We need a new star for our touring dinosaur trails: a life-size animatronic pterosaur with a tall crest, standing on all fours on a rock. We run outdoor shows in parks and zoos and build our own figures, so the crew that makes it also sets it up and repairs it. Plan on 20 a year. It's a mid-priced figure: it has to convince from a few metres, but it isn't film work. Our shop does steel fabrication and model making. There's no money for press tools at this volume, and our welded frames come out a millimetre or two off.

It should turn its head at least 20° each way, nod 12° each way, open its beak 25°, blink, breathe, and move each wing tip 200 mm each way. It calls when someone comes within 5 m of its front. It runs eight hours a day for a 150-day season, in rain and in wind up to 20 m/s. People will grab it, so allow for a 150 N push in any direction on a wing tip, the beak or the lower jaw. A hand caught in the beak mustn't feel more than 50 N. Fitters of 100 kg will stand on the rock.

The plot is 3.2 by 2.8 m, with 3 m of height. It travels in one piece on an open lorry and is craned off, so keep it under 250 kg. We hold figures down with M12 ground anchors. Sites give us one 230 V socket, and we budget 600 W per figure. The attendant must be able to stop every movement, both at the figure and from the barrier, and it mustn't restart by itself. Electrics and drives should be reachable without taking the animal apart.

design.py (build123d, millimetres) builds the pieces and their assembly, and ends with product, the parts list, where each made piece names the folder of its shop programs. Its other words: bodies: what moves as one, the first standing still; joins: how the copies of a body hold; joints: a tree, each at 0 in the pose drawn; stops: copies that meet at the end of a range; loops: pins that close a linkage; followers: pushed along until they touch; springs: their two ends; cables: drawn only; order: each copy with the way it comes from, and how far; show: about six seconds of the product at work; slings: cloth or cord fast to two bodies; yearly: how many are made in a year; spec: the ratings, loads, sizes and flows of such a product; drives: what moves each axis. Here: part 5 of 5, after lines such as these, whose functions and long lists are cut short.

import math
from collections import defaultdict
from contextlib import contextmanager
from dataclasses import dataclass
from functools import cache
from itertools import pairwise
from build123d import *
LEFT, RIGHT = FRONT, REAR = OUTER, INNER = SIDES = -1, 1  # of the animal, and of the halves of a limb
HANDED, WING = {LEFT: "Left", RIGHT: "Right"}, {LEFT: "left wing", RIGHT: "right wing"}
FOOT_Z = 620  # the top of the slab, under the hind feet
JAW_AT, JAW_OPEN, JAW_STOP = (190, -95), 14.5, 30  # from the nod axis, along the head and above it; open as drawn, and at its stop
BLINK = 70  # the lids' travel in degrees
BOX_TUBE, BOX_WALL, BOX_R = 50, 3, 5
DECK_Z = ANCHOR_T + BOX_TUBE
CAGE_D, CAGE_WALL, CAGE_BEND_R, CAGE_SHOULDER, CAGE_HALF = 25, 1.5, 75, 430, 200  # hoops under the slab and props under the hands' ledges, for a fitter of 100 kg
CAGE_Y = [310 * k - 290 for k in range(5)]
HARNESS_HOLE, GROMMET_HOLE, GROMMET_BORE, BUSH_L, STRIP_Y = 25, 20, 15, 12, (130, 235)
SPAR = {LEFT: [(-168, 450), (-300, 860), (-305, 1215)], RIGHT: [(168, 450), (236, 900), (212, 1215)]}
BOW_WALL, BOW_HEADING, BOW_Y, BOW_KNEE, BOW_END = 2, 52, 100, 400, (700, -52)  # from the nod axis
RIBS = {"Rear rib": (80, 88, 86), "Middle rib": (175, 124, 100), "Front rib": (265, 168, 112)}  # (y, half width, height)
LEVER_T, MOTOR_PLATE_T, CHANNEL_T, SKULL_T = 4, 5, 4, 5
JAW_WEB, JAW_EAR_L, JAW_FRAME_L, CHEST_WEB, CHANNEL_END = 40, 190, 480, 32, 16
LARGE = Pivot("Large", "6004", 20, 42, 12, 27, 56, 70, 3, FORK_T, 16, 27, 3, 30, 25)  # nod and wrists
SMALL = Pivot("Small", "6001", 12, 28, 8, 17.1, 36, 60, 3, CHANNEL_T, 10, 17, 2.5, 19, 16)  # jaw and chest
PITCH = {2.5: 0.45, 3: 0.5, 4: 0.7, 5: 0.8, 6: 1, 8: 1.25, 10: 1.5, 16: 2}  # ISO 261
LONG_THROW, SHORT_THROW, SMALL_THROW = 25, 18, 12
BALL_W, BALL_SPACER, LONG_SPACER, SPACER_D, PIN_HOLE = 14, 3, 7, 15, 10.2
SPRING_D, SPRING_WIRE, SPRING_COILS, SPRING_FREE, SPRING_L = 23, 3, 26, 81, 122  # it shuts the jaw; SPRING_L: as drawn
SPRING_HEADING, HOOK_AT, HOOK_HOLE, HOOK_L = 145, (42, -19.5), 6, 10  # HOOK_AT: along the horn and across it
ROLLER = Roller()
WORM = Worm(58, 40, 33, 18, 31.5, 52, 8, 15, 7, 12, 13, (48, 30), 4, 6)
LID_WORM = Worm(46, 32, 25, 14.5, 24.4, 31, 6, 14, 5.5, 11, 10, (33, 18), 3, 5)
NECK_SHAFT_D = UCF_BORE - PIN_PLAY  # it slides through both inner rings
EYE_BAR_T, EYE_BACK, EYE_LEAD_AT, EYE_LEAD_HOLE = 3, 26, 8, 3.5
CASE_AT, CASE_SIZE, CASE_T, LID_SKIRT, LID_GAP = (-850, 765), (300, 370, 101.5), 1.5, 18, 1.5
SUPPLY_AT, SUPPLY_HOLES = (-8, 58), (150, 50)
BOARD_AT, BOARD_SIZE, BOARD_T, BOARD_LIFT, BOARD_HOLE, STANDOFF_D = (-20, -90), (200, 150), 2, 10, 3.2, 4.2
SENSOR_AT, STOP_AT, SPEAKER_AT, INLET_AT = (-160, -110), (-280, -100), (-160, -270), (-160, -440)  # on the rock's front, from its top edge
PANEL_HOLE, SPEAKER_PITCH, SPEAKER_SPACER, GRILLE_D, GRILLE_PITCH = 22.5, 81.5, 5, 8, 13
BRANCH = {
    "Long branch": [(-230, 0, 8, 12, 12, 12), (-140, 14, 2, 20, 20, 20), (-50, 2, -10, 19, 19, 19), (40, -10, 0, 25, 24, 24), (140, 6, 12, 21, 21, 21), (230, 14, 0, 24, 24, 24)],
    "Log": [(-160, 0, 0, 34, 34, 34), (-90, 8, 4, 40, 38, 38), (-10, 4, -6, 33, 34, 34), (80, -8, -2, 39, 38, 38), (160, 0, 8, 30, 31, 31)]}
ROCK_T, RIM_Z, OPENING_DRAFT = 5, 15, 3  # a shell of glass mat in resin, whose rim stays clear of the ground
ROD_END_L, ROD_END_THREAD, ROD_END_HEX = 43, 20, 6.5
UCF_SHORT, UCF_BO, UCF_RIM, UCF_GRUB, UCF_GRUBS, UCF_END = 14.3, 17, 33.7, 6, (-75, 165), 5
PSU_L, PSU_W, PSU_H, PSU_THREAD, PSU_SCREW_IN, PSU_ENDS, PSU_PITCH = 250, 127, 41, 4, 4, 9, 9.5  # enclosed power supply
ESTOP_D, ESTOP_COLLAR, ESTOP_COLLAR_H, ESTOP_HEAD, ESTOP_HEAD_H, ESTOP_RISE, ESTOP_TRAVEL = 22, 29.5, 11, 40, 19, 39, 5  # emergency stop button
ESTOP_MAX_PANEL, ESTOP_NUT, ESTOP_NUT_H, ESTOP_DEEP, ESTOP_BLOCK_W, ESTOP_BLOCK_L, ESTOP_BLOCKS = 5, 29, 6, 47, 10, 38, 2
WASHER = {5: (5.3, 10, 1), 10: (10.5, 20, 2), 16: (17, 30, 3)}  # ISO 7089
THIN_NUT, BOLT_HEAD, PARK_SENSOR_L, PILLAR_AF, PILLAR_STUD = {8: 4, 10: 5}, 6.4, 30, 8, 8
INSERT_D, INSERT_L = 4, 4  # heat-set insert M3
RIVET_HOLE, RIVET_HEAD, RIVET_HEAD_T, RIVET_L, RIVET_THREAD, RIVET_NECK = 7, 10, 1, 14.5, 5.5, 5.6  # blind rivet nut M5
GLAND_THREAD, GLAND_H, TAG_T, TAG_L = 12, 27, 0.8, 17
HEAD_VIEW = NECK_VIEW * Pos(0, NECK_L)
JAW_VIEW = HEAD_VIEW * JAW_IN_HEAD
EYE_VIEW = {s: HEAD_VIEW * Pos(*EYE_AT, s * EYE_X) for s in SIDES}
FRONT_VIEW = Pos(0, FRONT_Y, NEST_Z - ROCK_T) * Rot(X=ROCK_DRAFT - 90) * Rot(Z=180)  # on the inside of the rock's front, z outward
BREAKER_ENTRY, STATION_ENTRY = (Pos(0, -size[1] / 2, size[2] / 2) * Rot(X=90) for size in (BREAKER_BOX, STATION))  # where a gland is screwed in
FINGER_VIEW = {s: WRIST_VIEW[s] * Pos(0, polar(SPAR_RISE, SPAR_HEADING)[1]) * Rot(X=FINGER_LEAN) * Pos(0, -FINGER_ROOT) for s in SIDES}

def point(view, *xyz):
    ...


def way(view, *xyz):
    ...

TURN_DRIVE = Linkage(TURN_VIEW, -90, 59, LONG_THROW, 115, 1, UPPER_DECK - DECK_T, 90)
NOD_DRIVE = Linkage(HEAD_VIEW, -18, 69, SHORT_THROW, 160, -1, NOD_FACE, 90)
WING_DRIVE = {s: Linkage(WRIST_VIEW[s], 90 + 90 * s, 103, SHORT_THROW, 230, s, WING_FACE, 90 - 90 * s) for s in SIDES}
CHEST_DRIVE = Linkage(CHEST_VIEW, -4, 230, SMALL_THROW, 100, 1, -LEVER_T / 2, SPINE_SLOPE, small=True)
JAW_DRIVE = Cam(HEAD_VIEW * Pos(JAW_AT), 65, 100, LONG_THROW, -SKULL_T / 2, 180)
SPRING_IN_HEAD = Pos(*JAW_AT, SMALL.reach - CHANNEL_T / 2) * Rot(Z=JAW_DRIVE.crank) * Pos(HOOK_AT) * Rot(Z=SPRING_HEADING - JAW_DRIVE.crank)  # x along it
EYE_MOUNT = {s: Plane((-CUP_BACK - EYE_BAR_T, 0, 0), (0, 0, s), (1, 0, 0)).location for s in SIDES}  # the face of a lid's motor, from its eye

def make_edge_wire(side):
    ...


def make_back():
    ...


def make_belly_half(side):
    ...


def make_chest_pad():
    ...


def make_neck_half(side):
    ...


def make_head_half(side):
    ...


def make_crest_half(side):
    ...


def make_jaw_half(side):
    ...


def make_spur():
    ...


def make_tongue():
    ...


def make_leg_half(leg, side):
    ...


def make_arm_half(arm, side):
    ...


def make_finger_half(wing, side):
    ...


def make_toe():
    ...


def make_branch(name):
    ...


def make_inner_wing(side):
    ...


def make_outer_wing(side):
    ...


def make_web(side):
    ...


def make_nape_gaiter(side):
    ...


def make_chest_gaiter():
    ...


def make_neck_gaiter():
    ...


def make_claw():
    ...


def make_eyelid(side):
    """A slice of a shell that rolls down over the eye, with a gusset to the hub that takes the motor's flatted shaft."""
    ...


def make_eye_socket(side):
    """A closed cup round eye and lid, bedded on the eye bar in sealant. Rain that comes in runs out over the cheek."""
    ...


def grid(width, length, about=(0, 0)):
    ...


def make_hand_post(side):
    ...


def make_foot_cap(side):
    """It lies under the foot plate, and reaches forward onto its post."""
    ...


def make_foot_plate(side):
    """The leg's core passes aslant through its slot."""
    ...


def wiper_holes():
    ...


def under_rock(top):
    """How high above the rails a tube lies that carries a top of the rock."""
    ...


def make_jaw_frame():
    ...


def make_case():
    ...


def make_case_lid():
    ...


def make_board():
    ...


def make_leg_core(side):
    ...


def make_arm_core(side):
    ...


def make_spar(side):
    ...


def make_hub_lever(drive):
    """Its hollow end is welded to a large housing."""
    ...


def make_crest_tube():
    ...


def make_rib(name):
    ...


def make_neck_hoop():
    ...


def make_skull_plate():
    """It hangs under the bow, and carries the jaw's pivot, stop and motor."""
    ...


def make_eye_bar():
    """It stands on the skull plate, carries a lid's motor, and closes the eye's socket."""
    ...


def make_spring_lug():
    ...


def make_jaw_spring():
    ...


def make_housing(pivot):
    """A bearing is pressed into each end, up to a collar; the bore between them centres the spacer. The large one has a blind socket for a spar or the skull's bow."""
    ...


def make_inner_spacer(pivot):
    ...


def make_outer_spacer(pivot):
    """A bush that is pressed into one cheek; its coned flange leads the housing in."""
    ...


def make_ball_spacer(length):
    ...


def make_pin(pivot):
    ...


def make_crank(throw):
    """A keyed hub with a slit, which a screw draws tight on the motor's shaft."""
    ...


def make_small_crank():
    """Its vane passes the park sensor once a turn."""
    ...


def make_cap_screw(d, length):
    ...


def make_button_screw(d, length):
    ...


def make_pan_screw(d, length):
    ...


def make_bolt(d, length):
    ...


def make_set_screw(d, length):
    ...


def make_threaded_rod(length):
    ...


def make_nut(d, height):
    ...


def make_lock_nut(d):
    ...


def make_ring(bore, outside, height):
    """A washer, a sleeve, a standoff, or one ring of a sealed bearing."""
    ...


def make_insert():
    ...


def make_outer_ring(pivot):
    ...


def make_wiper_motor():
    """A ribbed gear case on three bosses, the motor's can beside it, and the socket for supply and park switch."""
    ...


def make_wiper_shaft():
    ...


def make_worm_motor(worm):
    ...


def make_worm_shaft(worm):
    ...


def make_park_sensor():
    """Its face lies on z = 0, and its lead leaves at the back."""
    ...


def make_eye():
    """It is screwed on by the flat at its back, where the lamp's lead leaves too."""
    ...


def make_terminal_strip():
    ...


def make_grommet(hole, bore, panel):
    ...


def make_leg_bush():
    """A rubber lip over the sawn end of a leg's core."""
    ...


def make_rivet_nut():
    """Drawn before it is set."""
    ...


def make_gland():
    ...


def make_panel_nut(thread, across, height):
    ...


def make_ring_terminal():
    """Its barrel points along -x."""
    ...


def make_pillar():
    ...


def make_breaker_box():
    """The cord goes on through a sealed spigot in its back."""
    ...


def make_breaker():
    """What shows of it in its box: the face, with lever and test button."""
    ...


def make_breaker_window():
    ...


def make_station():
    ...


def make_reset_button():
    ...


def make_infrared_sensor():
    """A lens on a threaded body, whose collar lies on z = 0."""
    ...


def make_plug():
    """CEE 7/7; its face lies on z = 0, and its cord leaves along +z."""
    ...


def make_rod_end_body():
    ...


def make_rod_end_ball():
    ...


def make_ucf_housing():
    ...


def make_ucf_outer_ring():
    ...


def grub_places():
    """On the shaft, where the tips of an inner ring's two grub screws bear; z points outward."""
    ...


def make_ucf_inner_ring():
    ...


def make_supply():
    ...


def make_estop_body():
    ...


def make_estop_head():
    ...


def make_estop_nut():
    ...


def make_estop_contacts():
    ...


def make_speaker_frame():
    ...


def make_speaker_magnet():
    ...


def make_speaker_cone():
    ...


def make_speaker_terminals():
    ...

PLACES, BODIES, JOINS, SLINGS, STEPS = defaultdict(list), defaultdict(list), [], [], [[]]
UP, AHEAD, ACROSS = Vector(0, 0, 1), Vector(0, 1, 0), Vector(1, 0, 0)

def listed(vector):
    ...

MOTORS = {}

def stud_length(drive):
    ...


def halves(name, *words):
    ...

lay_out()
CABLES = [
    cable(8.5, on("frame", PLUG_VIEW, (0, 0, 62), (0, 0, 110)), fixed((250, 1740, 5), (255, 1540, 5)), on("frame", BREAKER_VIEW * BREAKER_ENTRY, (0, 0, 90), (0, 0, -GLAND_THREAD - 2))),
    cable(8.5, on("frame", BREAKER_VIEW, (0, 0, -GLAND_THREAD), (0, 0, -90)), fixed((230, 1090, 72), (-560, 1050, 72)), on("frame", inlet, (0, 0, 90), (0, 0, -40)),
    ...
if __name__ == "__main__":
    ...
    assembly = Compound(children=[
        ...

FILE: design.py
        *[place * piece for piece in [make_neck_hoop()] for place in PLACES["Neck hoop"]],  # Neck hoop
        *[place * piece for piece in [make_skull_plate()] for place in PLACES["Skull plate"]],  # Skull plate
        *[place * piece for piece in [make_crest_tube()] for place in PLACES["Crest tube"]],  # Crest tube
        *[place * piece for piece in [make_eye_bar()] for place in PLACES["Eye bar"]],  # Eye bar
        *[place * piece for piece in [make_jaw_frame()] for place in PLACES["Jaw frame"]],  # Jaw frame
        *[place * piece for piece in [make_spring_lug()] for place in PLACES["Spring lug"]],  # Spring lug
        *[place * piece for piece in [make_jaw_spring()] for place in PLACES["Jaw spring"]],  # Jaw spring
        *[place * piece for piece in [make_crank(SHORT_THROW)] for place in PLACES["Crank"]],  # Crank
        *[place * piece for piece in [make_crank(LONG_THROW)] for place in PLACES["Long crank"]],  # Long crank
        *[place * piece for piece in [make_small_crank()] for place in PLACES["Small crank"]],  # Small crank
        *[place * piece for piece in [make_ball_spacer(BALL_SPACER)] for place in PLACES["Ball spacer"]],  # Ball spacer
        *[place * piece for piece in [make_ball_spacer(LONG_SPACER)] for place in PLACES["Long spacer"]],  # Long spacer
        *[place * piece for piece in [make_case_lid()] for place in PLACES["Case lid"]],  # Case lid
        *[place * piece for piece in [make_back()] for place in PLACES["Back"]],  # Back
        *[place * piece for piece in [make_chest_pad()] for place in PLACES["Chest pad"]],  # Chest pad
        *[place * piece for piece in [make_chest_gaiter()] for place in PLACES["Chest gaiter"]],  # Chest gaiter
        *[place * piece for piece in [make_neck_gaiter()] for place in PLACES["Neck gaiter"]],  # Neck gaiter
        *[place * piece for piece in [make_nape_gaiter(LEFT)] for place in PLACES["Left nape gaiter"]],  # Left nape gaiter
        *[place * piece for piece in [make_nape_gaiter(RIGHT)] for place in PLACES["Right nape gaiter"]],  # Right nape gaiter
        *[place * piece for piece in [make_spur()] for place in PLACES["Spur"]],  # Spur
        *[place * piece for piece in [make_tongue()] for place in PLACES["Tongue"]],  # Tongue
        *[place * piece for piece in [make_toe()] for place in PLACES["Toe"]],  # Toe
        *[place * piece for piece in [make_claw()] for place in PLACES["Claw"]],  # Claw
        *[place * piece for piece in [make_hub_lever(WING_DRIVE[RIGHT])] for place in PLACES["Wrist lever"]],  # Wrist lever
        *[place * piece for piece in [make_hub_lever(NOD_DRIVE)] for place in PLACES["Nod lever"]],  # Nod lever
        *[place * piece for piece in [make_case()] for place in PLACES["Control case"]],  # Control case
        *[place * piece for piece in [make_board()] for place in PLACES["Control board"]],  # Control board
        *[place * piece for piece in [make_rib("Rear rib")] for place in PLACES["Rear rib"]],  # Rear rib
        *[place * piece for piece in [make_rib("Middle rib")] for place in PLACES["Middle rib"]],  # Middle rib
        *[place * piece for piece in [make_rib("Front rib")] for place in PLACES["Front rib"]],  # Front rib
        *[place * piece for piece in [make_branch("Long branch")] for place in PLACES["Long branch"]],  # Long branch
        *[place * piece for piece in [make_branch("Log")] for place in PLACES["Log"]],  # Log
        *[place * piece for piece in [make_foot_cap(LEFT)] for place in PLACES["Left foot cap"]],  # Left foot cap
        *[place * piece for piece in [make_hand_post(LEFT)] for place in PLACES["Left hand post"]],  # Left hand post
        *[place * piece for piece in [make_leg_core(LEFT)] for place in PLACES["Left leg core"]],  # Left leg core
        *[place * piece for piece in [make_arm_core(LEFT)] for place in PLACES["Left arm core"]],  # Left arm core
        *[place * piece for piece in [make_foot_plate(LEFT)] for place in PLACES["Left foot plate"]],  # Left foot plate
        *[place * piece for piece in [make_spar(LEFT)] for place in PLACES["Left spar"]],  # Left spar
        *[place * piece for piece in [make_edge_wire(LEFT)] for place in PLACES["Left edge wire"]],  # Left edge wire
        *[place * piece for piece in [make_eyelid(LEFT)] for place in PLACES["Left eyelid"]],  # Left eyelid
        *[place * piece for piece in [make_eye_socket(LEFT)] for place in PLACES["Left eye socket"]],  # Left eye socket
        *[place * piece for piece in [make_inner_wing(LEFT)] for place in PLACES["Left inner wing"]],  # Left inner wing
        *[place * piece for piece in [make_outer_wing(LEFT)] for place in PLACES["Left outer wing"]],  # Left outer wing
        *[place * piece for piece in [make_web(LEFT)] for place in PLACES["Left web"]],  # Left web
        *[place * piece for piece in [make_belly_half(LEFT)] for place in PLACES["Belly left"]],  # Belly left
        *[place * piece for piece in [make_neck_half(LEFT)] for place in PLACES["Neck left"]],  # Neck left
        *[place * piece for piece in [make_head_half(LEFT)] for place in PLACES["Head left"]],  # Head left
        *[place * piece for piece in [make_crest_half(LEFT)] for place in PLACES["Crest left"]],  # Crest left
        *[place * piece for piece in [make_jaw_half(LEFT)] for place in PLACES["Jaw left"]],  # Jaw left
        *[place * piece for piece in [make_leg_half(LEFT, OUTER)] for place in PLACES["Left leg outer"]],  # Left leg outer
        *[place * piece for piece in [make_arm_half(LEFT, FRONT)] for place in PLACES["Left arm front"]],  # Left arm front
        *[place * piece for piece in [make_finger_half(LEFT, FRONT)] for place in PLACES["Left finger front"]],  # Left finger front
        *[place * piece for piece in [make_leg_half(LEFT, INNER)] for place in PLACES["Left leg inner"]],  # Left leg inner
        *[place * piece for piece in [make_arm_half(LEFT, REAR)] for place in PLACES["Left arm rear"]],  # Left arm rear
        *[place * piece for piece in [make_finger_half(LEFT, REAR)] for place in PLACES["Left finger rear"]],  # Left finger rear
        *[place * piece for piece in [make_foot_cap(RIGHT)] for place in PLACES["Right foot cap"]],  # Right foot cap
        *[place * piece for piece in [make_hand_post(RIGHT)] for place in PLACES["Right hand post"]],  # Right hand post
        *[place * piece for piece in [make_leg_core(RIGHT)] for place in PLACES["Right leg core"]],  # Right leg core
        *[place * piece for piece in [make_arm_core(RIGHT)] for place in PLACES["Right arm core"]],  # Right arm core
        *[place * piece for piece in [make_foot_plate(RIGHT)] for place in PLACES["Right foot plate"]],  # Right foot plate
        *[place * piece for piece in [make_spar(RIGHT)] for place in PLACES["Right spar"]],  # Right spar
        *[place * piece for piece in [make_edge_wire(RIGHT)] for place in PLACES["Right edge wire"]],  # Right edge wire
        *[place * piece for piece in [make_eyelid(RIGHT)] for place in PLACES["Right eyelid"]],  # Right eyelid
        *[place * piece for piece in [make_eye_socket(RIGHT)] for place in PLACES["Right eye socket"]],  # Right eye socket
        *[place * piece for piece in [make_inner_wing(RIGHT)] for place in PLACES["Right inner wing"]],  # Right inner wing
        *[place * piece for piece in [make_outer_wing(RIGHT)] for place in PLACES["Right outer wing"]],  # Right outer wing
        *[place * piece for piece in [make_web(RIGHT)] for place in PLACES["Right web"]],  # Right web
        *[place * piece for piece in [make_belly_half(RIGHT)] for place in PLACES["Belly right"]],  # Belly right
        *[place * piece for piece in [make_neck_half(RIGHT)] for place in PLACES["Neck right"]],  # Neck right
        *[place * piece for piece in [make_head_half(RIGHT)] for place in PLACES["Head right"]],  # Head right
        *[place * piece for piece in [make_crest_half(RIGHT)] for place in PLACES["Crest right"]],  # Crest right
        *[place * piece for piece in [make_jaw_half(RIGHT)] for place in PLACES["Jaw right"]],  # Jaw right
        *[place * piece for piece in [make_leg_half(RIGHT, FRONT)] for place in PLACES["Right leg front"]],  # Right leg front
        *[place * piece for piece in [make_arm_half(RIGHT, FRONT)] for place in PLACES["Right arm front"]],  # Right arm front
        *[place * piece for piece in [make_finger_half(RIGHT, FRONT)] for place in PLACES["Right finger front"]],  # Right finger front
        *[place * piece for piece in [make_leg_half(RIGHT, REAR)] for place in PLACES["Right leg rear"]],  # Right leg rear
        *[place * piece for piece in [make_arm_half(RIGHT, REAR)] for place in PLACES["Right arm rear"]],  # Right arm rear
        *[place * piece for piece in [make_finger_half(RIGHT, REAR)] for place in PLACES["Right finger rear"]],  # Right finger rear
        *[place * piece for piece in [make_housing(LARGE)] for place in PLACES["Large housing"]],  # Large housing
        *[place * piece for piece in [make_inner_spacer(LARGE)] for place in PLACES["Large inner spacer"]],  # Large inner spacer
        *[place * piece for piece in [make_outer_spacer(LARGE)] for place in PLACES["Large outer spacer"]],  # Large outer spacer
        *[place * piece for piece in [make_pin(LARGE)] for place in PLACES["Large pin"]],  # Large pin
        *[place * piece for piece in [make_housing(SMALL)] for place in PLACES["Small housing"]],  # Small housing
        *[place * piece for piece in [make_inner_spacer(SMALL)] for place in PLACES["Small inner spacer"]],  # Small inner spacer
        *[place * piece for piece in [make_outer_spacer(SMALL)] for place in PLACES["Small outer spacer"]],  # Small outer spacer
        *[place * piece for piece in [make_pin(SMALL)] for place in PLACES["Small pin"]],  # Small pin
        *[place * piece for piece in [make_outer_ring(LARGE)] for place in PLACES["Large bearing outer ring"]],  # Large bearing outer ring
        *[place * piece for piece in [make_ring(LARGE.bore, LARGE.ring, LARGE.width)] for place in PLACES["Large bearing inner ring"]],  # Large bearing inner ring
        *[place * piece for piece in [make_outer_ring(SMALL)] for place in PLACES["Small bearing outer ring"]],  # Small bearing outer ring
        *[place * piece for piece in [make_ring(SMALL.bore, SMALL.ring, SMALL.width)] for place in PLACES["Small bearing inner ring"]],  # Small bearing inner ring
        *[place * piece for piece in [make_outer_ring(ROLLER)] for place in PLACES["Roller bearing outer ring"]],  # Roller bearing outer ring
        *[place * piece for piece in [make_ring(ROLLER.bore, ROLLER.ring, ROLLER.width)] for place in PLACES["Roller bearing inner ring"]],  # Roller bearing inner ring
        *[place * piece for piece in [make_wiper_motor()] for place in PLACES["Wiper motor"]],  # Wiper motor
        *[place * piece for piece in [make_wiper_shaft()] for place in PLACES["Wiper motor shaft"]],  # Wiper motor shaft
        *[place * piece for piece in [make_wiper_motor()] for place in PLACES["Jaw motor"]],  # Jaw motor
        *[place * piece for piece in [make_wiper_shaft()] for place in PLACES["Jaw motor shaft"]],  # Jaw motor shaft
        *[place * piece for piece in [make_worm_motor(WORM)] for place in PLACES["Breathing motor"]],  # Breathing motor
        *[place * piece for piece in [make_worm_shaft(WORM)] for place in PLACES["Breathing motor shaft"]],  # Breathing motor shaft
        *[place * piece for piece in [make_worm_motor(LID_WORM)] for place in PLACES["Eyelid motor"]],  # Eyelid motor
        *[place * piece for piece in [make_worm_shaft(LID_WORM)] for place in PLACES["Eyelid motor shaft"]],  # Eyelid motor shaft
        *[place * piece for piece in [make_park_sensor()] for place in PLACES["Park sensor"]],  # Park sensor
        *[place * piece for piece in [make_nut(8, THIN_NUT[8])] for place in PLACES["Sensor nut"]],  # Sensor nut
        *[place * piece for piece in [make_rod_end_body()] for place in PLACES["Rod end"]],  # Rod end
        *[place * piece for piece in [make_rod_end_ball()] for place in PLACES["Rod end ball"]],  # Rod end ball
        *[place * piece for piece in [make_nut(10, THIN_NUT[10])] for place in PLACES["Jam nut"]],  # Jam nut
        *[place * piece for piece in [make_threaded_rod(50)] for place in PLACES["Threaded rod 50"]],  # Threaded rod 50
        *[place * piece for piece in [make_threaded_rod(65)] for place in PLACES["Threaded rod 65"]],  # Threaded rod 65
        *[place * piece for piece in [make_threaded_rod(110)] for place in PLACES["Threaded rod 110"]],  # Threaded rod 110
        *[place * piece for piece in [make_threaded_rod(180)] for place in PLACES["Threaded rod 180"]],  # Threaded rod 180
        *[place * piece for piece in [make_ucf_housing()] for place in PLACES["Flange unit"]],  # Flange unit
        *[place * piece for piece in [make_ucf_outer_ring()] for place in PLACES["Flange unit outer ring"]],  # Flange unit outer ring
        *[place * piece for piece in [make_ucf_inner_ring()] for place in PLACES["Flange unit inner ring"]],  # Flange unit inner ring
        *[place * piece for piece in [make_eye()] for place in PLACES["Eye"]],  # Eye
        *[place * piece for piece in [make_terminal_strip()] for place in PLACES["Terminal strip"]],  # Terminal strip
        *[place * piece for piece in [make_grommet(GROMMET_HOLE, GROMMET_BORE, BOX_WALL)] for place in PLACES["Spine grommet"]],  # Spine grommet
        *[place * piece for piece in [make_leg_bush()] for place in PLACES["Leg bush"]],  # Leg bush
        *[place * piece for piece in [make_rivet_nut()] for place in PLACES["Rivet nut"]],  # Rivet nut
        *[place * piece for piece in [make_supply()] for place in PLACES["Power supply"]],  # Power supply
        *[place * piece for piece in [make_breaker()] for place in PLACES["Breaker"]],  # Breaker
        *[place * piece for piece in [make_breaker_box()] for place in PLACES["Breaker box"]],  # Breaker box
        *[place * piece for piece in [make_breaker_window()] for place in PLACES["Breaker window"]],  # Breaker window
        *[place * piece for piece in [make_station()] for place in PLACES["Stop station"]],  # Stop station
        *[place * piece for piece in [make_estop_head()] for place in PLACES["Stop station head"]],  # Stop station head
        *[place * piece for piece in [make_reset_button()] for place in PLACES["Reset button"]],  # Reset button
        *[place * piece for piece in [make_ring_terminal()] for place in PLACES["Earth tag"]],  # Earth tag
        *[place * piece for piece in [make_insert()] for place in PLACES["Insert"]],  # Insert
        *[place * piece for piece in [make_ring(3, STANDOFF_D, BOARD_LIFT)] for place in PLACES["Standoff"]],  # Standoff
        *[place * piece for piece in [make_pillar()] for place in PLACES["Pillar"]],  # Pillar
        *[place * piece for piece in [make_gland()] for place in PLACES["Cable gland"]],  # Cable gland
        *[place * piece for piece in [make_panel_nut(20, 26, 6)] for place in PLACES["Gland nut"]],  # Gland nut
        *[place * piece for piece in [make_estop_body()] for place in PLACES["Stop button"]],  # Stop button
        *[place * piece for piece in [make_estop_head()] for place in PLACES["Stop button head"]],  # Stop button head
        *[place * piece for piece in [make_estop_nut()] for place in PLACES["Stop button nut"]],  # Stop button nut
        *[place * piece for piece in [make_estop_contacts()] for place in PLACES["Stop button contacts"]],  # Stop button contacts
        *[place * piece for piece in [make_infrared_sensor()] for place in PLACES["Infrared sensor"]],  # Infrared sensor
        *[place * piece for piece in [make_panel_nut(22, 27, 6)] for place in PLACES["Infrared sensor nut"]],  # Infrared sensor nut
        *[place * piece for piece in [make_speaker_frame()] for place in PLACES["Speaker frame"]],  # Speaker frame
        *[place * piece for piece in [make_speaker_magnet()] for place in PLACES["Speaker magnet"]],  # Speaker magnet
        *[place * piece for piece in [make_speaker_cone()] for place in PLACES["Speaker cone"]],  # Speaker cone
        *[place * piece for piece in [make_speaker_terminals()] for place in PLACES["Speaker terminals"]],  # Speaker terminals
        *[place * piece for piece in [make_ring(4.3, 8, SPEAKER_SPACER)] for place in PLACES["Speaker spacer"]],  # Speaker spacer
        *[place * piece for piece in [make_plug()] for place in PLACES["Mains plug"]],  # Mains plug
        *[place * piece for piece in [make_bolt(10, 35)] for place in PLACES["M10 x 35 bolt"]],  # M10 x 35 bolt
        *[place * piece for piece in [make_set_screw(6, 6)] for place in PLACES["M6 set screw"]],  # M6 set screw
        *[place * piece for piece in [make_set_screw(4, 8)] for place in PLACES["M4 set screw"]],  # M4 set screw
        *[place * piece for piece in [make_set_screw(3, 5)] for place in PLACES["M3 set screw"]],  # M3 set screw
        *[place * piece for piece in [make_cap_screw(10, 25)] for place in PLACES["M10 x 25 screw"]],  # M10 x 25 screw
        *[place * piece for piece in [make_cap_screw(10, 30)] for place in PLACES["M10 x 30 screw"]],  # M10 x 30 screw
        *[place * piece for piece in [make_cap_screw(10, 35)] for place in PLACES["M10 x 35 screw"]],  # M10 x 35 screw
        *[place * piece for piece in [make_cap_screw(10, 40)] for place in PLACES["M10 x 40 screw"]],  # M10 x 40 screw
        *[place * piece for piece in [make_cap_screw(10, 45)] for place in PLACES["M10 x 45 screw"]],  # M10 x 45 screw
        *[place * piece for piece in [make_cap_screw(6, 25)] for place in PLACES["M6 x 25 screw"]],  # M6 x 25 screw
        *[place * piece for piece in [make_button_screw(6, 20)] for place in PLACES["M6 x 20 screw"]],  # M6 x 20 screw
        *[place * piece for piece in [make_button_screw(6, 16)] for place in PLACES["M6 x 16 screw"]],  # M6 x 16 screw
        *[place * piece for piece in [make_button_screw(5, 25)] for place in PLACES["M5 x 25 screw"]],  # M5 x 25 screw
        *[place * piece for piece in [make_button_screw(5, 8)] for place in PLACES["M5 x 8 screw"]],  # M5 x 8 screw
        *[place * piece for piece in [make_button_screw(4, 20)] for place in PLACES["M4 x 20 screw"]],  # M4 x 20 screw
        *[place * piece for piece in [make_button_screw(4, 16)] for place in PLACES["M4 x 16 screw"]],  # M4 x 16 screw
        *[place * piece for piece in [make_button_screw(4, 12)] for place in PLACES["M4 x 12 screw"]],  # M4 x 12 screw
        *[place * piece for piece in [make_button_screw(4, 8)] for place in PLACES["M4 x 8 screw"]],  # M4 x 8 screw
        *[place * piece for piece in [make_button_screw(4, 5)] for place in PLACES["M4 x 5 screw"]],  # M4 x 5 screw
        *[place * piece for piece in [make_pan_screw(3, 8)] for place in PLACES["M3 x 8 screw"]],  # M3 x 8 screw
        *[place * piece for piece in [make_pan_screw(3, 6)] for place in PLACES["M3 x 6 screw"]],  # M3 x 6 screw
        *[place * piece for piece in [make_pan_screw(2.5, 10)] for place in PLACES["M2.5 x 10 screw"]],  # M2.5 x 10 screw
        *[place * piece for piece in [make_lock_nut(16)] for place in PLACES["M16 lock nut"]],  # M16 lock nut
        *[place * piece for piece in [make_lock_nut(10)] for place in PLACES["M10 lock nut"]],  # M10 lock nut
        *[place * piece for piece in [make_lock_nut(4)] for place in PLACES["M4 lock nut"]],  # M4 lock nut
        *[place * piece for piece in [make_ring(*WASHER[16])] for place in PLACES["M16 washer"]],  # M16 washer
        *[place * piece for piece in [make_ring(*WASHER[10])] for place in PLACES["M10 washer"]],  # M10 washer
        *[place * piece for piece in [make_ring(*WASHER[5])] for place in PLACES["M5 washer"]],  # M5 washer
    ])


# ================================================================ Product
def made(material, finish, *names):
    return {name: {"folder": name.lower().replace(" ", "_"), "material": material, "finish": finish} for name in names}


def pair(*names):
    return [f"{side} {name}" for name in names for side in HANDED.values()]


def unit(bought, **parts):
    """The pieces of one bought unit: (material, finish, grams, and any threads)."""
    return {name.replace("_", " "): {"bought": bought, "material": material, "finish": finish, "grams": grams, **({"threads": threads} if threads else {})}
            for name, (material, finish, grams, *threads) in parts.items()}


def thread(male, d, z0, z1, at=(0, 0), pitch=None):
    return {"male": male, "d": d, "pitch": pitch or PITCH[d], "from": listed((*at, z0)), "to": listed((*at, z1))}


def worm_threads(worm):
    return [thread(False, worm.screw, 0, -worm.deep, at) for at in worm.holes]


def entry_thread(entry):
    return {"male": False, "d": 20, "pitch": 1.5, "from": listed(entry.position), "to": listed(point(entry, 0, 0, -GLAND_THREAD - 2))}


WIPER_THREADS = [thread(False, 6, 0, -14, at) for at in wiper_holes()]
STEEL, STRONG, PRIMER = "mild steel S235", "structural steel S355", "#8a3a2a paint"
STRONG_PIECES = ("Neck web", "Upper deck", "Neck shaft", "Neck foot", "Neck plate", "Neck stay", "Fork", "Large housing", "Skull plate", "Skull bow", "Crest tube", "Jaw frame", "Jaw keel",
                 "Nod lever", "Wrist lever", *pair("spar"))
PIECES = {
    **made(STEEL, PRIMER, "Anchor plate", "Lifting eye", "Shoe", "Rail", "Tie", "Bearer", "Case pad", "Outrigger", "Foot post", "Hand cap", "Wing motor plate", "Cage hoop", "Spine",
           "Lower deck", "Breath plate", *RIBS, "Tail rod", "Hand plate", "Chest lever", "Neck strap", "Neck hoop",
           "Eye bar", "Spring lug", "Wire socket", "Small housing", *pair("foot cap", "hand post", "ledge prop", "leg core", "arm core", "foot plate")),
    **made(STRONG, PRIMER, *STRONG_PIECES),
    **made(STEEL, "zinc steel", "Limb sleeve", "Small crank", "Large inner spacer", "Large outer spacer", "Small inner spacer", "Small outer spacer"),
    **made("steel C45", "zinc steel", "Crank", "Long crank", "Large pin", "Small pin", "Ball spacer", "Long spacer"),
    **made("stainless steel 304", "stainless steel", "Jaw spring"), **made("stainless spring steel 301", "#3cdcc3 paint", *pair("edge wire")),
    **made("steel DC01", "light grey paint", "Control case", "Case lid"),
    **made("FR4", "green", "Control board"),
    **made("bakelite", "#86736f paint", "Rock"), **made("ASA", "#86736f paint", "Hatch", "Door"), **made("foam", "black rubber", "Hatch gasket", "Bedding strip", "Bedding ring"),
    **made("foam", "#77727b paint", "Back", *halves("Belly"), "Chest pad"),
    **made("foam", "#4d4a53 paint", "Left leg outer", "Left leg inner", "Right leg front", "Right leg rear", *pair("arm front", "arm rear")),
    **made("foam", "#302f34 paint", "Toe", "Spur", *pair("finger front", "finger rear")),
    **made("foam", "#e7aac6 paint", *halves("Neck")), **made("foam", "#d9849f paint", *halves("Head"), "Tongue"), **made("foam", "#dda566 paint", *halves("Jaw")),

    **made("foam", "#bfdfc2 paint", *halves("Crest")), **made("foam", "#5e4433 paint", *BRANCH),
    # Membranes and gaiters are stretch cloth, shaped on a pad and brushed with coloured silicone. They are glued along every limb and hemmed round the wires;
    # the laps and hems are left out
    **made("fabric", "#3cdcc3 paint", *pair("inner wing", "outer wing", "web")),
    **made("fabric", "#e7aac6 paint", "Neck gaiter", *pair("nape gaiter")), **made("fabric", "#77727b paint", "Chest gaiter"),
    **made("PA12", "#d9849f paint", *pair("eyelid", "eye socket")), **made("PA12", "#6f675e paint", "Claw"),
    **unit("wiper gear motor 24 V 60 W, 13 rpm, 20 N m, worm and spur, with park switch, shaft 15 mm with key, on two ball bearings for 2.5 kN",
           Wiper_motor=("zinc alloy", "dark grey paint", 1700, *WIPER_THREADS), Wiper_motor_shaft=("steel", "steel", 110)),
    **unit("wiper gear motor 24 V 30 W, 30 rpm, 5 N m, worm that holds 45 N m, with park switch, shaft 15 mm with key, on two ball bearings",
           Jaw_motor=("zinc alloy", "dark grey paint", 1300, *WIPER_THREADS), Jaw_motor_shaft=("steel", "steel", 110)),
    **unit("worm gear motor 5840, 24 V 15 W, 30 rpm, 1.8 N m, flatted 8 mm shaft", Breathing_motor=("zinc alloy", "zinc alloy", 390, *worm_threads(WORM)),
           Breathing_motor_shaft=("steel", "steel", 19)),
    **unit("worm gear motor 4632, 24 V 4 W, 30 rpm, 0.5 N m, flatted 6 mm shaft, with Hall encoder", Eyelid_motor=("zinc alloy", "zinc alloy", 150, *worm_threads(LID_WORM)),
           Eyelid_motor_shaft=("steel", "steel", 8)),
    **unit("female rod end M10, right-hand, bore 10, 14 kN", Rod_end=("zinc steel", "zinc steel", 55.1, thread(False, 10, -ROD_END_L, ROD_END_THREAD - ROD_END_L)),
           Rod_end_ball=("bearing steel", "chrome", 16.9)),
    **unit("four-bolt flanged ball bearing unit UCF205, bore 25, locked by two grub screws", Flange_unit=("cast iron", "green paint", 640),
           Flange_unit_outer_ring=("bearing steel 100Cr6 with rubber seals", "bright steel", 105),
           Flange_unit_inner_ring=("bearing steel 100Cr6", "bright steel", 100, *(
               {"male": False, "d": UCF_GRUB, "pitch": PITCH[UCF_GRUB], "from": listed(point(grub, 0, 0, (UCF_RIM - NECK_SHAFT_D) / 2)), "to": listed(grub.position)} for grub in grub_places()))),
    **unit("inductive sensor M8 x 1, 24 V NPN, 2 mm", Park_sensor=("nickel brass", "nickel", 12, thread(True, 8, 0, -PARK_SENSOR_L, pitch=1))),
    **unit("acrylic eye 56 mm with LED 5 V 0.5 W", Eye=("acrylic", "#e0a020 plastic", 105, thread(False, 6, -EYE_BACK, 12 - EYE_BACK))),
    **unit("screw terminal strip, 12 ways at 8 mm, 2.5 mm2, 24 A", Terminal_strip=("pa6", "white plastic", 27)),
    **unit("rubber grommet for a 20 mm hole, 20 x 15, 3 mm panel", Spine_grommet=("rubber", "black rubber", 2)),
    **unit("rubber grommet bush for a tube's end, 28 mm bore, 34 x 20 x 14", Leg_bush=("rubber", "black rubber", 6)),
    **unit("blind rivet nut M5, flat head, sheet 3-5.5, steel", Rivet_nut=("zinc steel", "zinc steel", 2.2, thread(False, 5, RIVET_THREAD - RIVET_L, -RIVET_L))),
    **unit("enclosed power supply 24 V 750 W, 31 A, input 110 to 230 V, with fan, 250 x 127 x 41",
           Power_supply=("aluminium", "aluminium", 980, *(thread(False, 4, 0, PSU_SCREW_IN, at) for at in grid(*SUPPLY_HOLES)))),
    **unit("mains switch, overcurrent and residual-current circuit breaker (RCBO), 2 poles, 230 V C10 A 30 mA, in a box IP65 with a hinged window",
           Breaker=("pa6", "white plastic", 15), Breaker_box=("pc", "light grey plastic", 335, entry_thread(BREAKER_ENTRY)), Breaker_window=("pc", "clear", 18)),
    **unit("emergency stop station IP65, 106 x 68 x 53, 40 mm mushroom with 2 NC contacts, and a reset button with 1 NO, 24 V 3 A",
           Stop_station=("pc", "yellow plastic", 190, entry_thread(STATION_ENTRY)), Stop_station_head=("pa6", "red plastic", 14), Reset_button=("pa6", "blue plastic", 2)),
    **unit("earth terminal ring M4, 1.5 mm2", Earth_tag=("brass", "tin", 1)),
    **unit("male-female hexagon standoff M5 x 100 + 8, 8 across flats, steel",
           Pillar=("zinc steel", "zinc steel", 42, thread(True, 5, 0, -PILLAR_STUD), thread(False, 5, CASE_SIZE[2] - CASE_T, CASE_SIZE[2] - CASE_T - 12))),
    **unit("nylon cable gland M20 x 1.5 with long thread, for 7 to 13 mm, IP68", Cable_gland=("pa6", "light grey", 13, thread(True, 20, 0, -GLAND_THREAD, pitch=1.5)),
           Gland_nut=("pa6", "light grey", 2, thread(False, 20, 0, 6, pitch=1.5))),
    **unit("emergency stop button for a 22 mm hole, 40 mm mushroom, twist release, 2 NC contacts 24 V 3 A", Stop_button=("pa6", "black plastic", 14, thread(True, 22, -13, -0.5, pitch=1.5)),
           Stop_button_head=("pa6", "red plastic", 14), Stop_button_nut=("pa6", "grey plastic", 4, thread(False, 22, -ROCK_T, -ROCK_T - ESTOP_NUT_H, pitch=1.5)),
           Stop_button_contacts=("pa6", "grey plastic", 28)),
    **unit("infrared motion sensor 24 V, 90 degrees, 6 m, panel mount M22", Infrared_sensor=("pc", "white plastic", 18, thread(True, 22, 0, -28, pitch=1.5)),
           Infrared_sensor_nut=("pa6", "black plastic", 3, thread(False, 22, 0, 6, pitch=1.5))),
    **unit("weatherproof full-range loudspeaker 102 x 102 x 37, 8 ohm, 15 W", Speaker_frame=("zinc steel", "zinc steel", 167), Speaker_magnet=("hard ferrite", "black ferrite", 99),
           Speaker_cone=("pp", "black plastic", 6), Speaker_terminals=("tinned brass on fibre board", "tin", 0.5)),
    **unit("round spacer M4 x 5, bore 4.3, outside 8, nylon", Speaker_spacer=("pa6", "natural white nylon", 0.2)),
    **unit("mains plug CEE 7/7, IP44, 16 A, on 10 m of rubber cord 3 x 1.5 mm2", Mains_plug=("pvc", "black plastic", 60)),
    **{f"{p.name} bearing {ring} ring": {"bought": f"BEARING {p.bearing}"} for p in (LARGE, SMALL, ROLLER) for ring in ("outer", "inner")},
    # Screws without a lock nut, and all set screws, go in with medium threadlocker; the joins don't list it
    **{f"M{d} x {length} screw": {"bought": f"{standard} M{d}x{length}"} for standard, sizes in (
        ("ISO4762", ((10, 25), (10, 30), (10, 35), (10, 40), (10, 45), (6, 25))), ("ISO7380", ((6, 20), (6, 16), (5, 25), (5, 8), (4, 20), (4, 16), (4, 12), (4, 8), (4, 5))),
        ("ISO7045", ((3, 8), (3, 6), (2.5, 10)))) for d, length in sizes},
    **{f"M{d} lock nut": {"bought": f"ISO10511 M{d}"} for d in (4, 10, 16)}, **{f"M{d} washer": {"bought": f"ISO7089 M{d}"} for d in WASHER},
    **{f"Threaded rod {stud_length(drive)}": {"bought": f"ROD M10x{stud_length(drive)}"} for drive in (TURN_DRIVE, NOD_DRIVE, CHEST_DRIVE, WING_DRIVE[RIGHT])},
    "M10 x 35 bolt": {"bought": "ISO4017 M10x35"}, "M6 set screw": {"bought": "ISO4026 M6x6"}, "M4 set screw": {"bought": "ISO4026 M4x8"}, "M3 set screw": {"bought": "ISO4026 M3x5"}, "Jam nut": {"bought": "ISO4035 M10"},
    "Sensor nut": {"bought": "ISO4035 M8x1"}, "Insert": {"bought": f"INSERT M3x{INSERT_L}"}, "Standoff": {"bought": f"STANDOFF M3x{BOARD_LIFT}"}}
PIECES["Breath plate"]["threads"] = [thread(False, 8, 0, LEVER_T, tuple(CHEST_DRIVE.sensor.position)[:2], pitch=1)]

# Each crank's axis: (linkage, the link that carries the motor, the link that it rocks, motor's rated and peak N m, its rpm)
ROCKERS = {
    "neck turn": (TURN_DRIVE, "frame", "neck", 20, 45, 13), "nod": (NOD_DRIVE, "neck", "head", 20, 45, 13),
    "breathing": (CHEST_DRIVE, "frame", "chest", 1.8, 4, 30),
    **{WING[s]: (WING_DRIVE[s], "frame", WING[s], 20, 45, 13) for s in SIDES}}


def pin_of(view, at=(0, 0), z=0):
    return {"at": listed(point(view, *at, z)), "axis": listed(way(view, 0, 0, 1))}


JOINTS, LOOPS, DRIVES = [], [], []
for axis, (drive, carrier, link, rated, peak, rpm) in ROCKERS.items():
    JOINTS += [{"name": axis, "type": "hinge", "on": carrier, "moves": link, **pin_of(drive.view), "range": [-drive.travel, drive.travel]},
               {"name": f"{axis} crank", "type": "hinge", "on": carrier, "moves": f"{axis} crank", **pin_of(drive.view, drive.shaft, drive.face)},
               {"name": f"{axis} rod", "type": "hinge", "on": f"{axis} crank", "moves": f"{axis} rod", **pin_of(drive.view, drive.crank_pin, drive.ball)}]
    LOOPS.append({"between": [f"{axis} rod", link], **pin_of(drive.view, drive.pin, drive.ball)})
    DRIVES.append({"joint": f"{axis} crank", "by": MOTORS[axis], "rated": rated, "peak": peak, "speed": 6 * rpm})
JOINTS += [{"name": "jaw", "type": "hinge", "on": "head", "moves": "jaw", **pin_of(JAW_DRIVE.view), "range": [JAW_OPEN - JAW_STOP, JAW_OPEN]},
           {"name": "jaw crank", "type": "hinge", "on": "head", "moves": "jaw crank", **pin_of(JAW_DRIVE.view, JAW_DRIVE.shaft, JAW_DRIVE.face)},
           {"name": "jaw roller", "type": "hinge", "on": "jaw crank", "moves": "jaw roller", **pin_of(JAW_DRIVE.view, JAW_DRIVE.crank_pin, SPRING_IN_HEAD.position.Z)},
           {"name": "stop button", "type": "slide", "on": "frame", "moves": "stop button", **pin_of(FRONT_VIEW, STOP_AT, ROCK_T), "range": [-ESTOP_TRAVEL, 0]}]
DRIVES.append({"joint": "jaw crank", "by": MOTORS["jaw"], "rated": 5, "peak": 12, "speed": 180})
for s in SIDES:
    blink, lid = f"{HANDED[s].lower()} blink", f"{HANDED[s].lower()} eyelid"
    JOINTS.append({"name": blink, "type": "hinge", "on": "head", "moves": lid, **pin_of(EYE_VIEW[s] * EYE_MOUNT[s]), "range": sorted((0, s * BLINK))})
    DRIVES.append({"joint": blink, "by": MOTORS[lid], "rated": 0.5, "peak": 1, "speed": 180})

# There is no payload. The steel is sized for a hand's push at the tips of wings, beak and jaw, for a fitter on the rock, and for a wind of 20 m/s on the crest.
HAND_N, FITTER_N, WIND_N, WIND_AT = 150, 1000, 110, (296, 420)  # the wind acts as high as the middle of the crest
LOADS = [*({"on": f"{HANDED[s]} spar-1", "newtons": HAND_N, "way": listed(ACROSS * s), "at": listed(point(FINGER_VIEW[s], *SPAR[s][-1]))} for s in SIDES),
         {"on": "Skull bow-1", "newtons": HAND_N, "way": listed(-UP), "at": listed(point(HEAD_VIEW, *BOW_END))},
         {"on": "Jaw frame-1", "newtons": HAND_N, "way": listed(way(JAW_VIEW, 0, -1, 0)), "at": listed(point(JAW_VIEW, JAW_FRAME_L, -JAW_WEB))},
         {"on": "Cage hoop-3", "newtons": FITTER_N, "way": listed(-UP), "at": [0, CAGE_Y[2], DECK_Z + under_rock(FOOT_Z) + CAGE_D / 2]},
         {"on": "Crest tube-1", "newtons": WIND_N, "way": listed(ACROSS), "at": listed(point(HEAD_VIEW, *WIND_AT))}]

product = {
    "name": "Animatronic pterosaur on a rock",
    "yearly": 20,
    "pieces": PIECES,
    "bodies": dict(BODIES),
    "joins": JOINS,
    "joints": JOINTS,
    "loops": LOOPS,
    "slings": SLINGS,
    "followers": [{"joint": "jaw", "between": ["Jaw frame-1", "Roller bearing outer ring-1"], "toward": 1}],
    "stops": [{"joint": "jaw", "at": JAW_OPEN - JAW_STOP, "between": ["Jaw frame-1", "Skull plate-1"]}],
    "springs": [{"copy": "Jaw spring-1", "from": ["jaw", listed(point(HEAD_VIEW * SPRING_IN_HEAD, HOOK_L, 0))], "to": ["head", listed(point(HEAD_VIEW * SPRING_IN_HEAD, HOOK_L + SPRING_L, 0))]}],
    "drives": DRIVES,
    "cables": CABLES,
    "order": STEPS[0],
    "show": [
        {"light": True, "seconds": 0.2},
        *({"move": {**{f"{axis} crank": 90 * k for axis in ROCKERS}, "jaw crank": 180 * k, "left blink": -BLINK * (k == 2), "right blink": BLINK * (k == 2)},
           "seconds": 1.45, "steady": True} for k in range(1, 5))],
    "spec": {"grams": 200000, "volts": 230, "watts": 600, "loads": LOADS}}
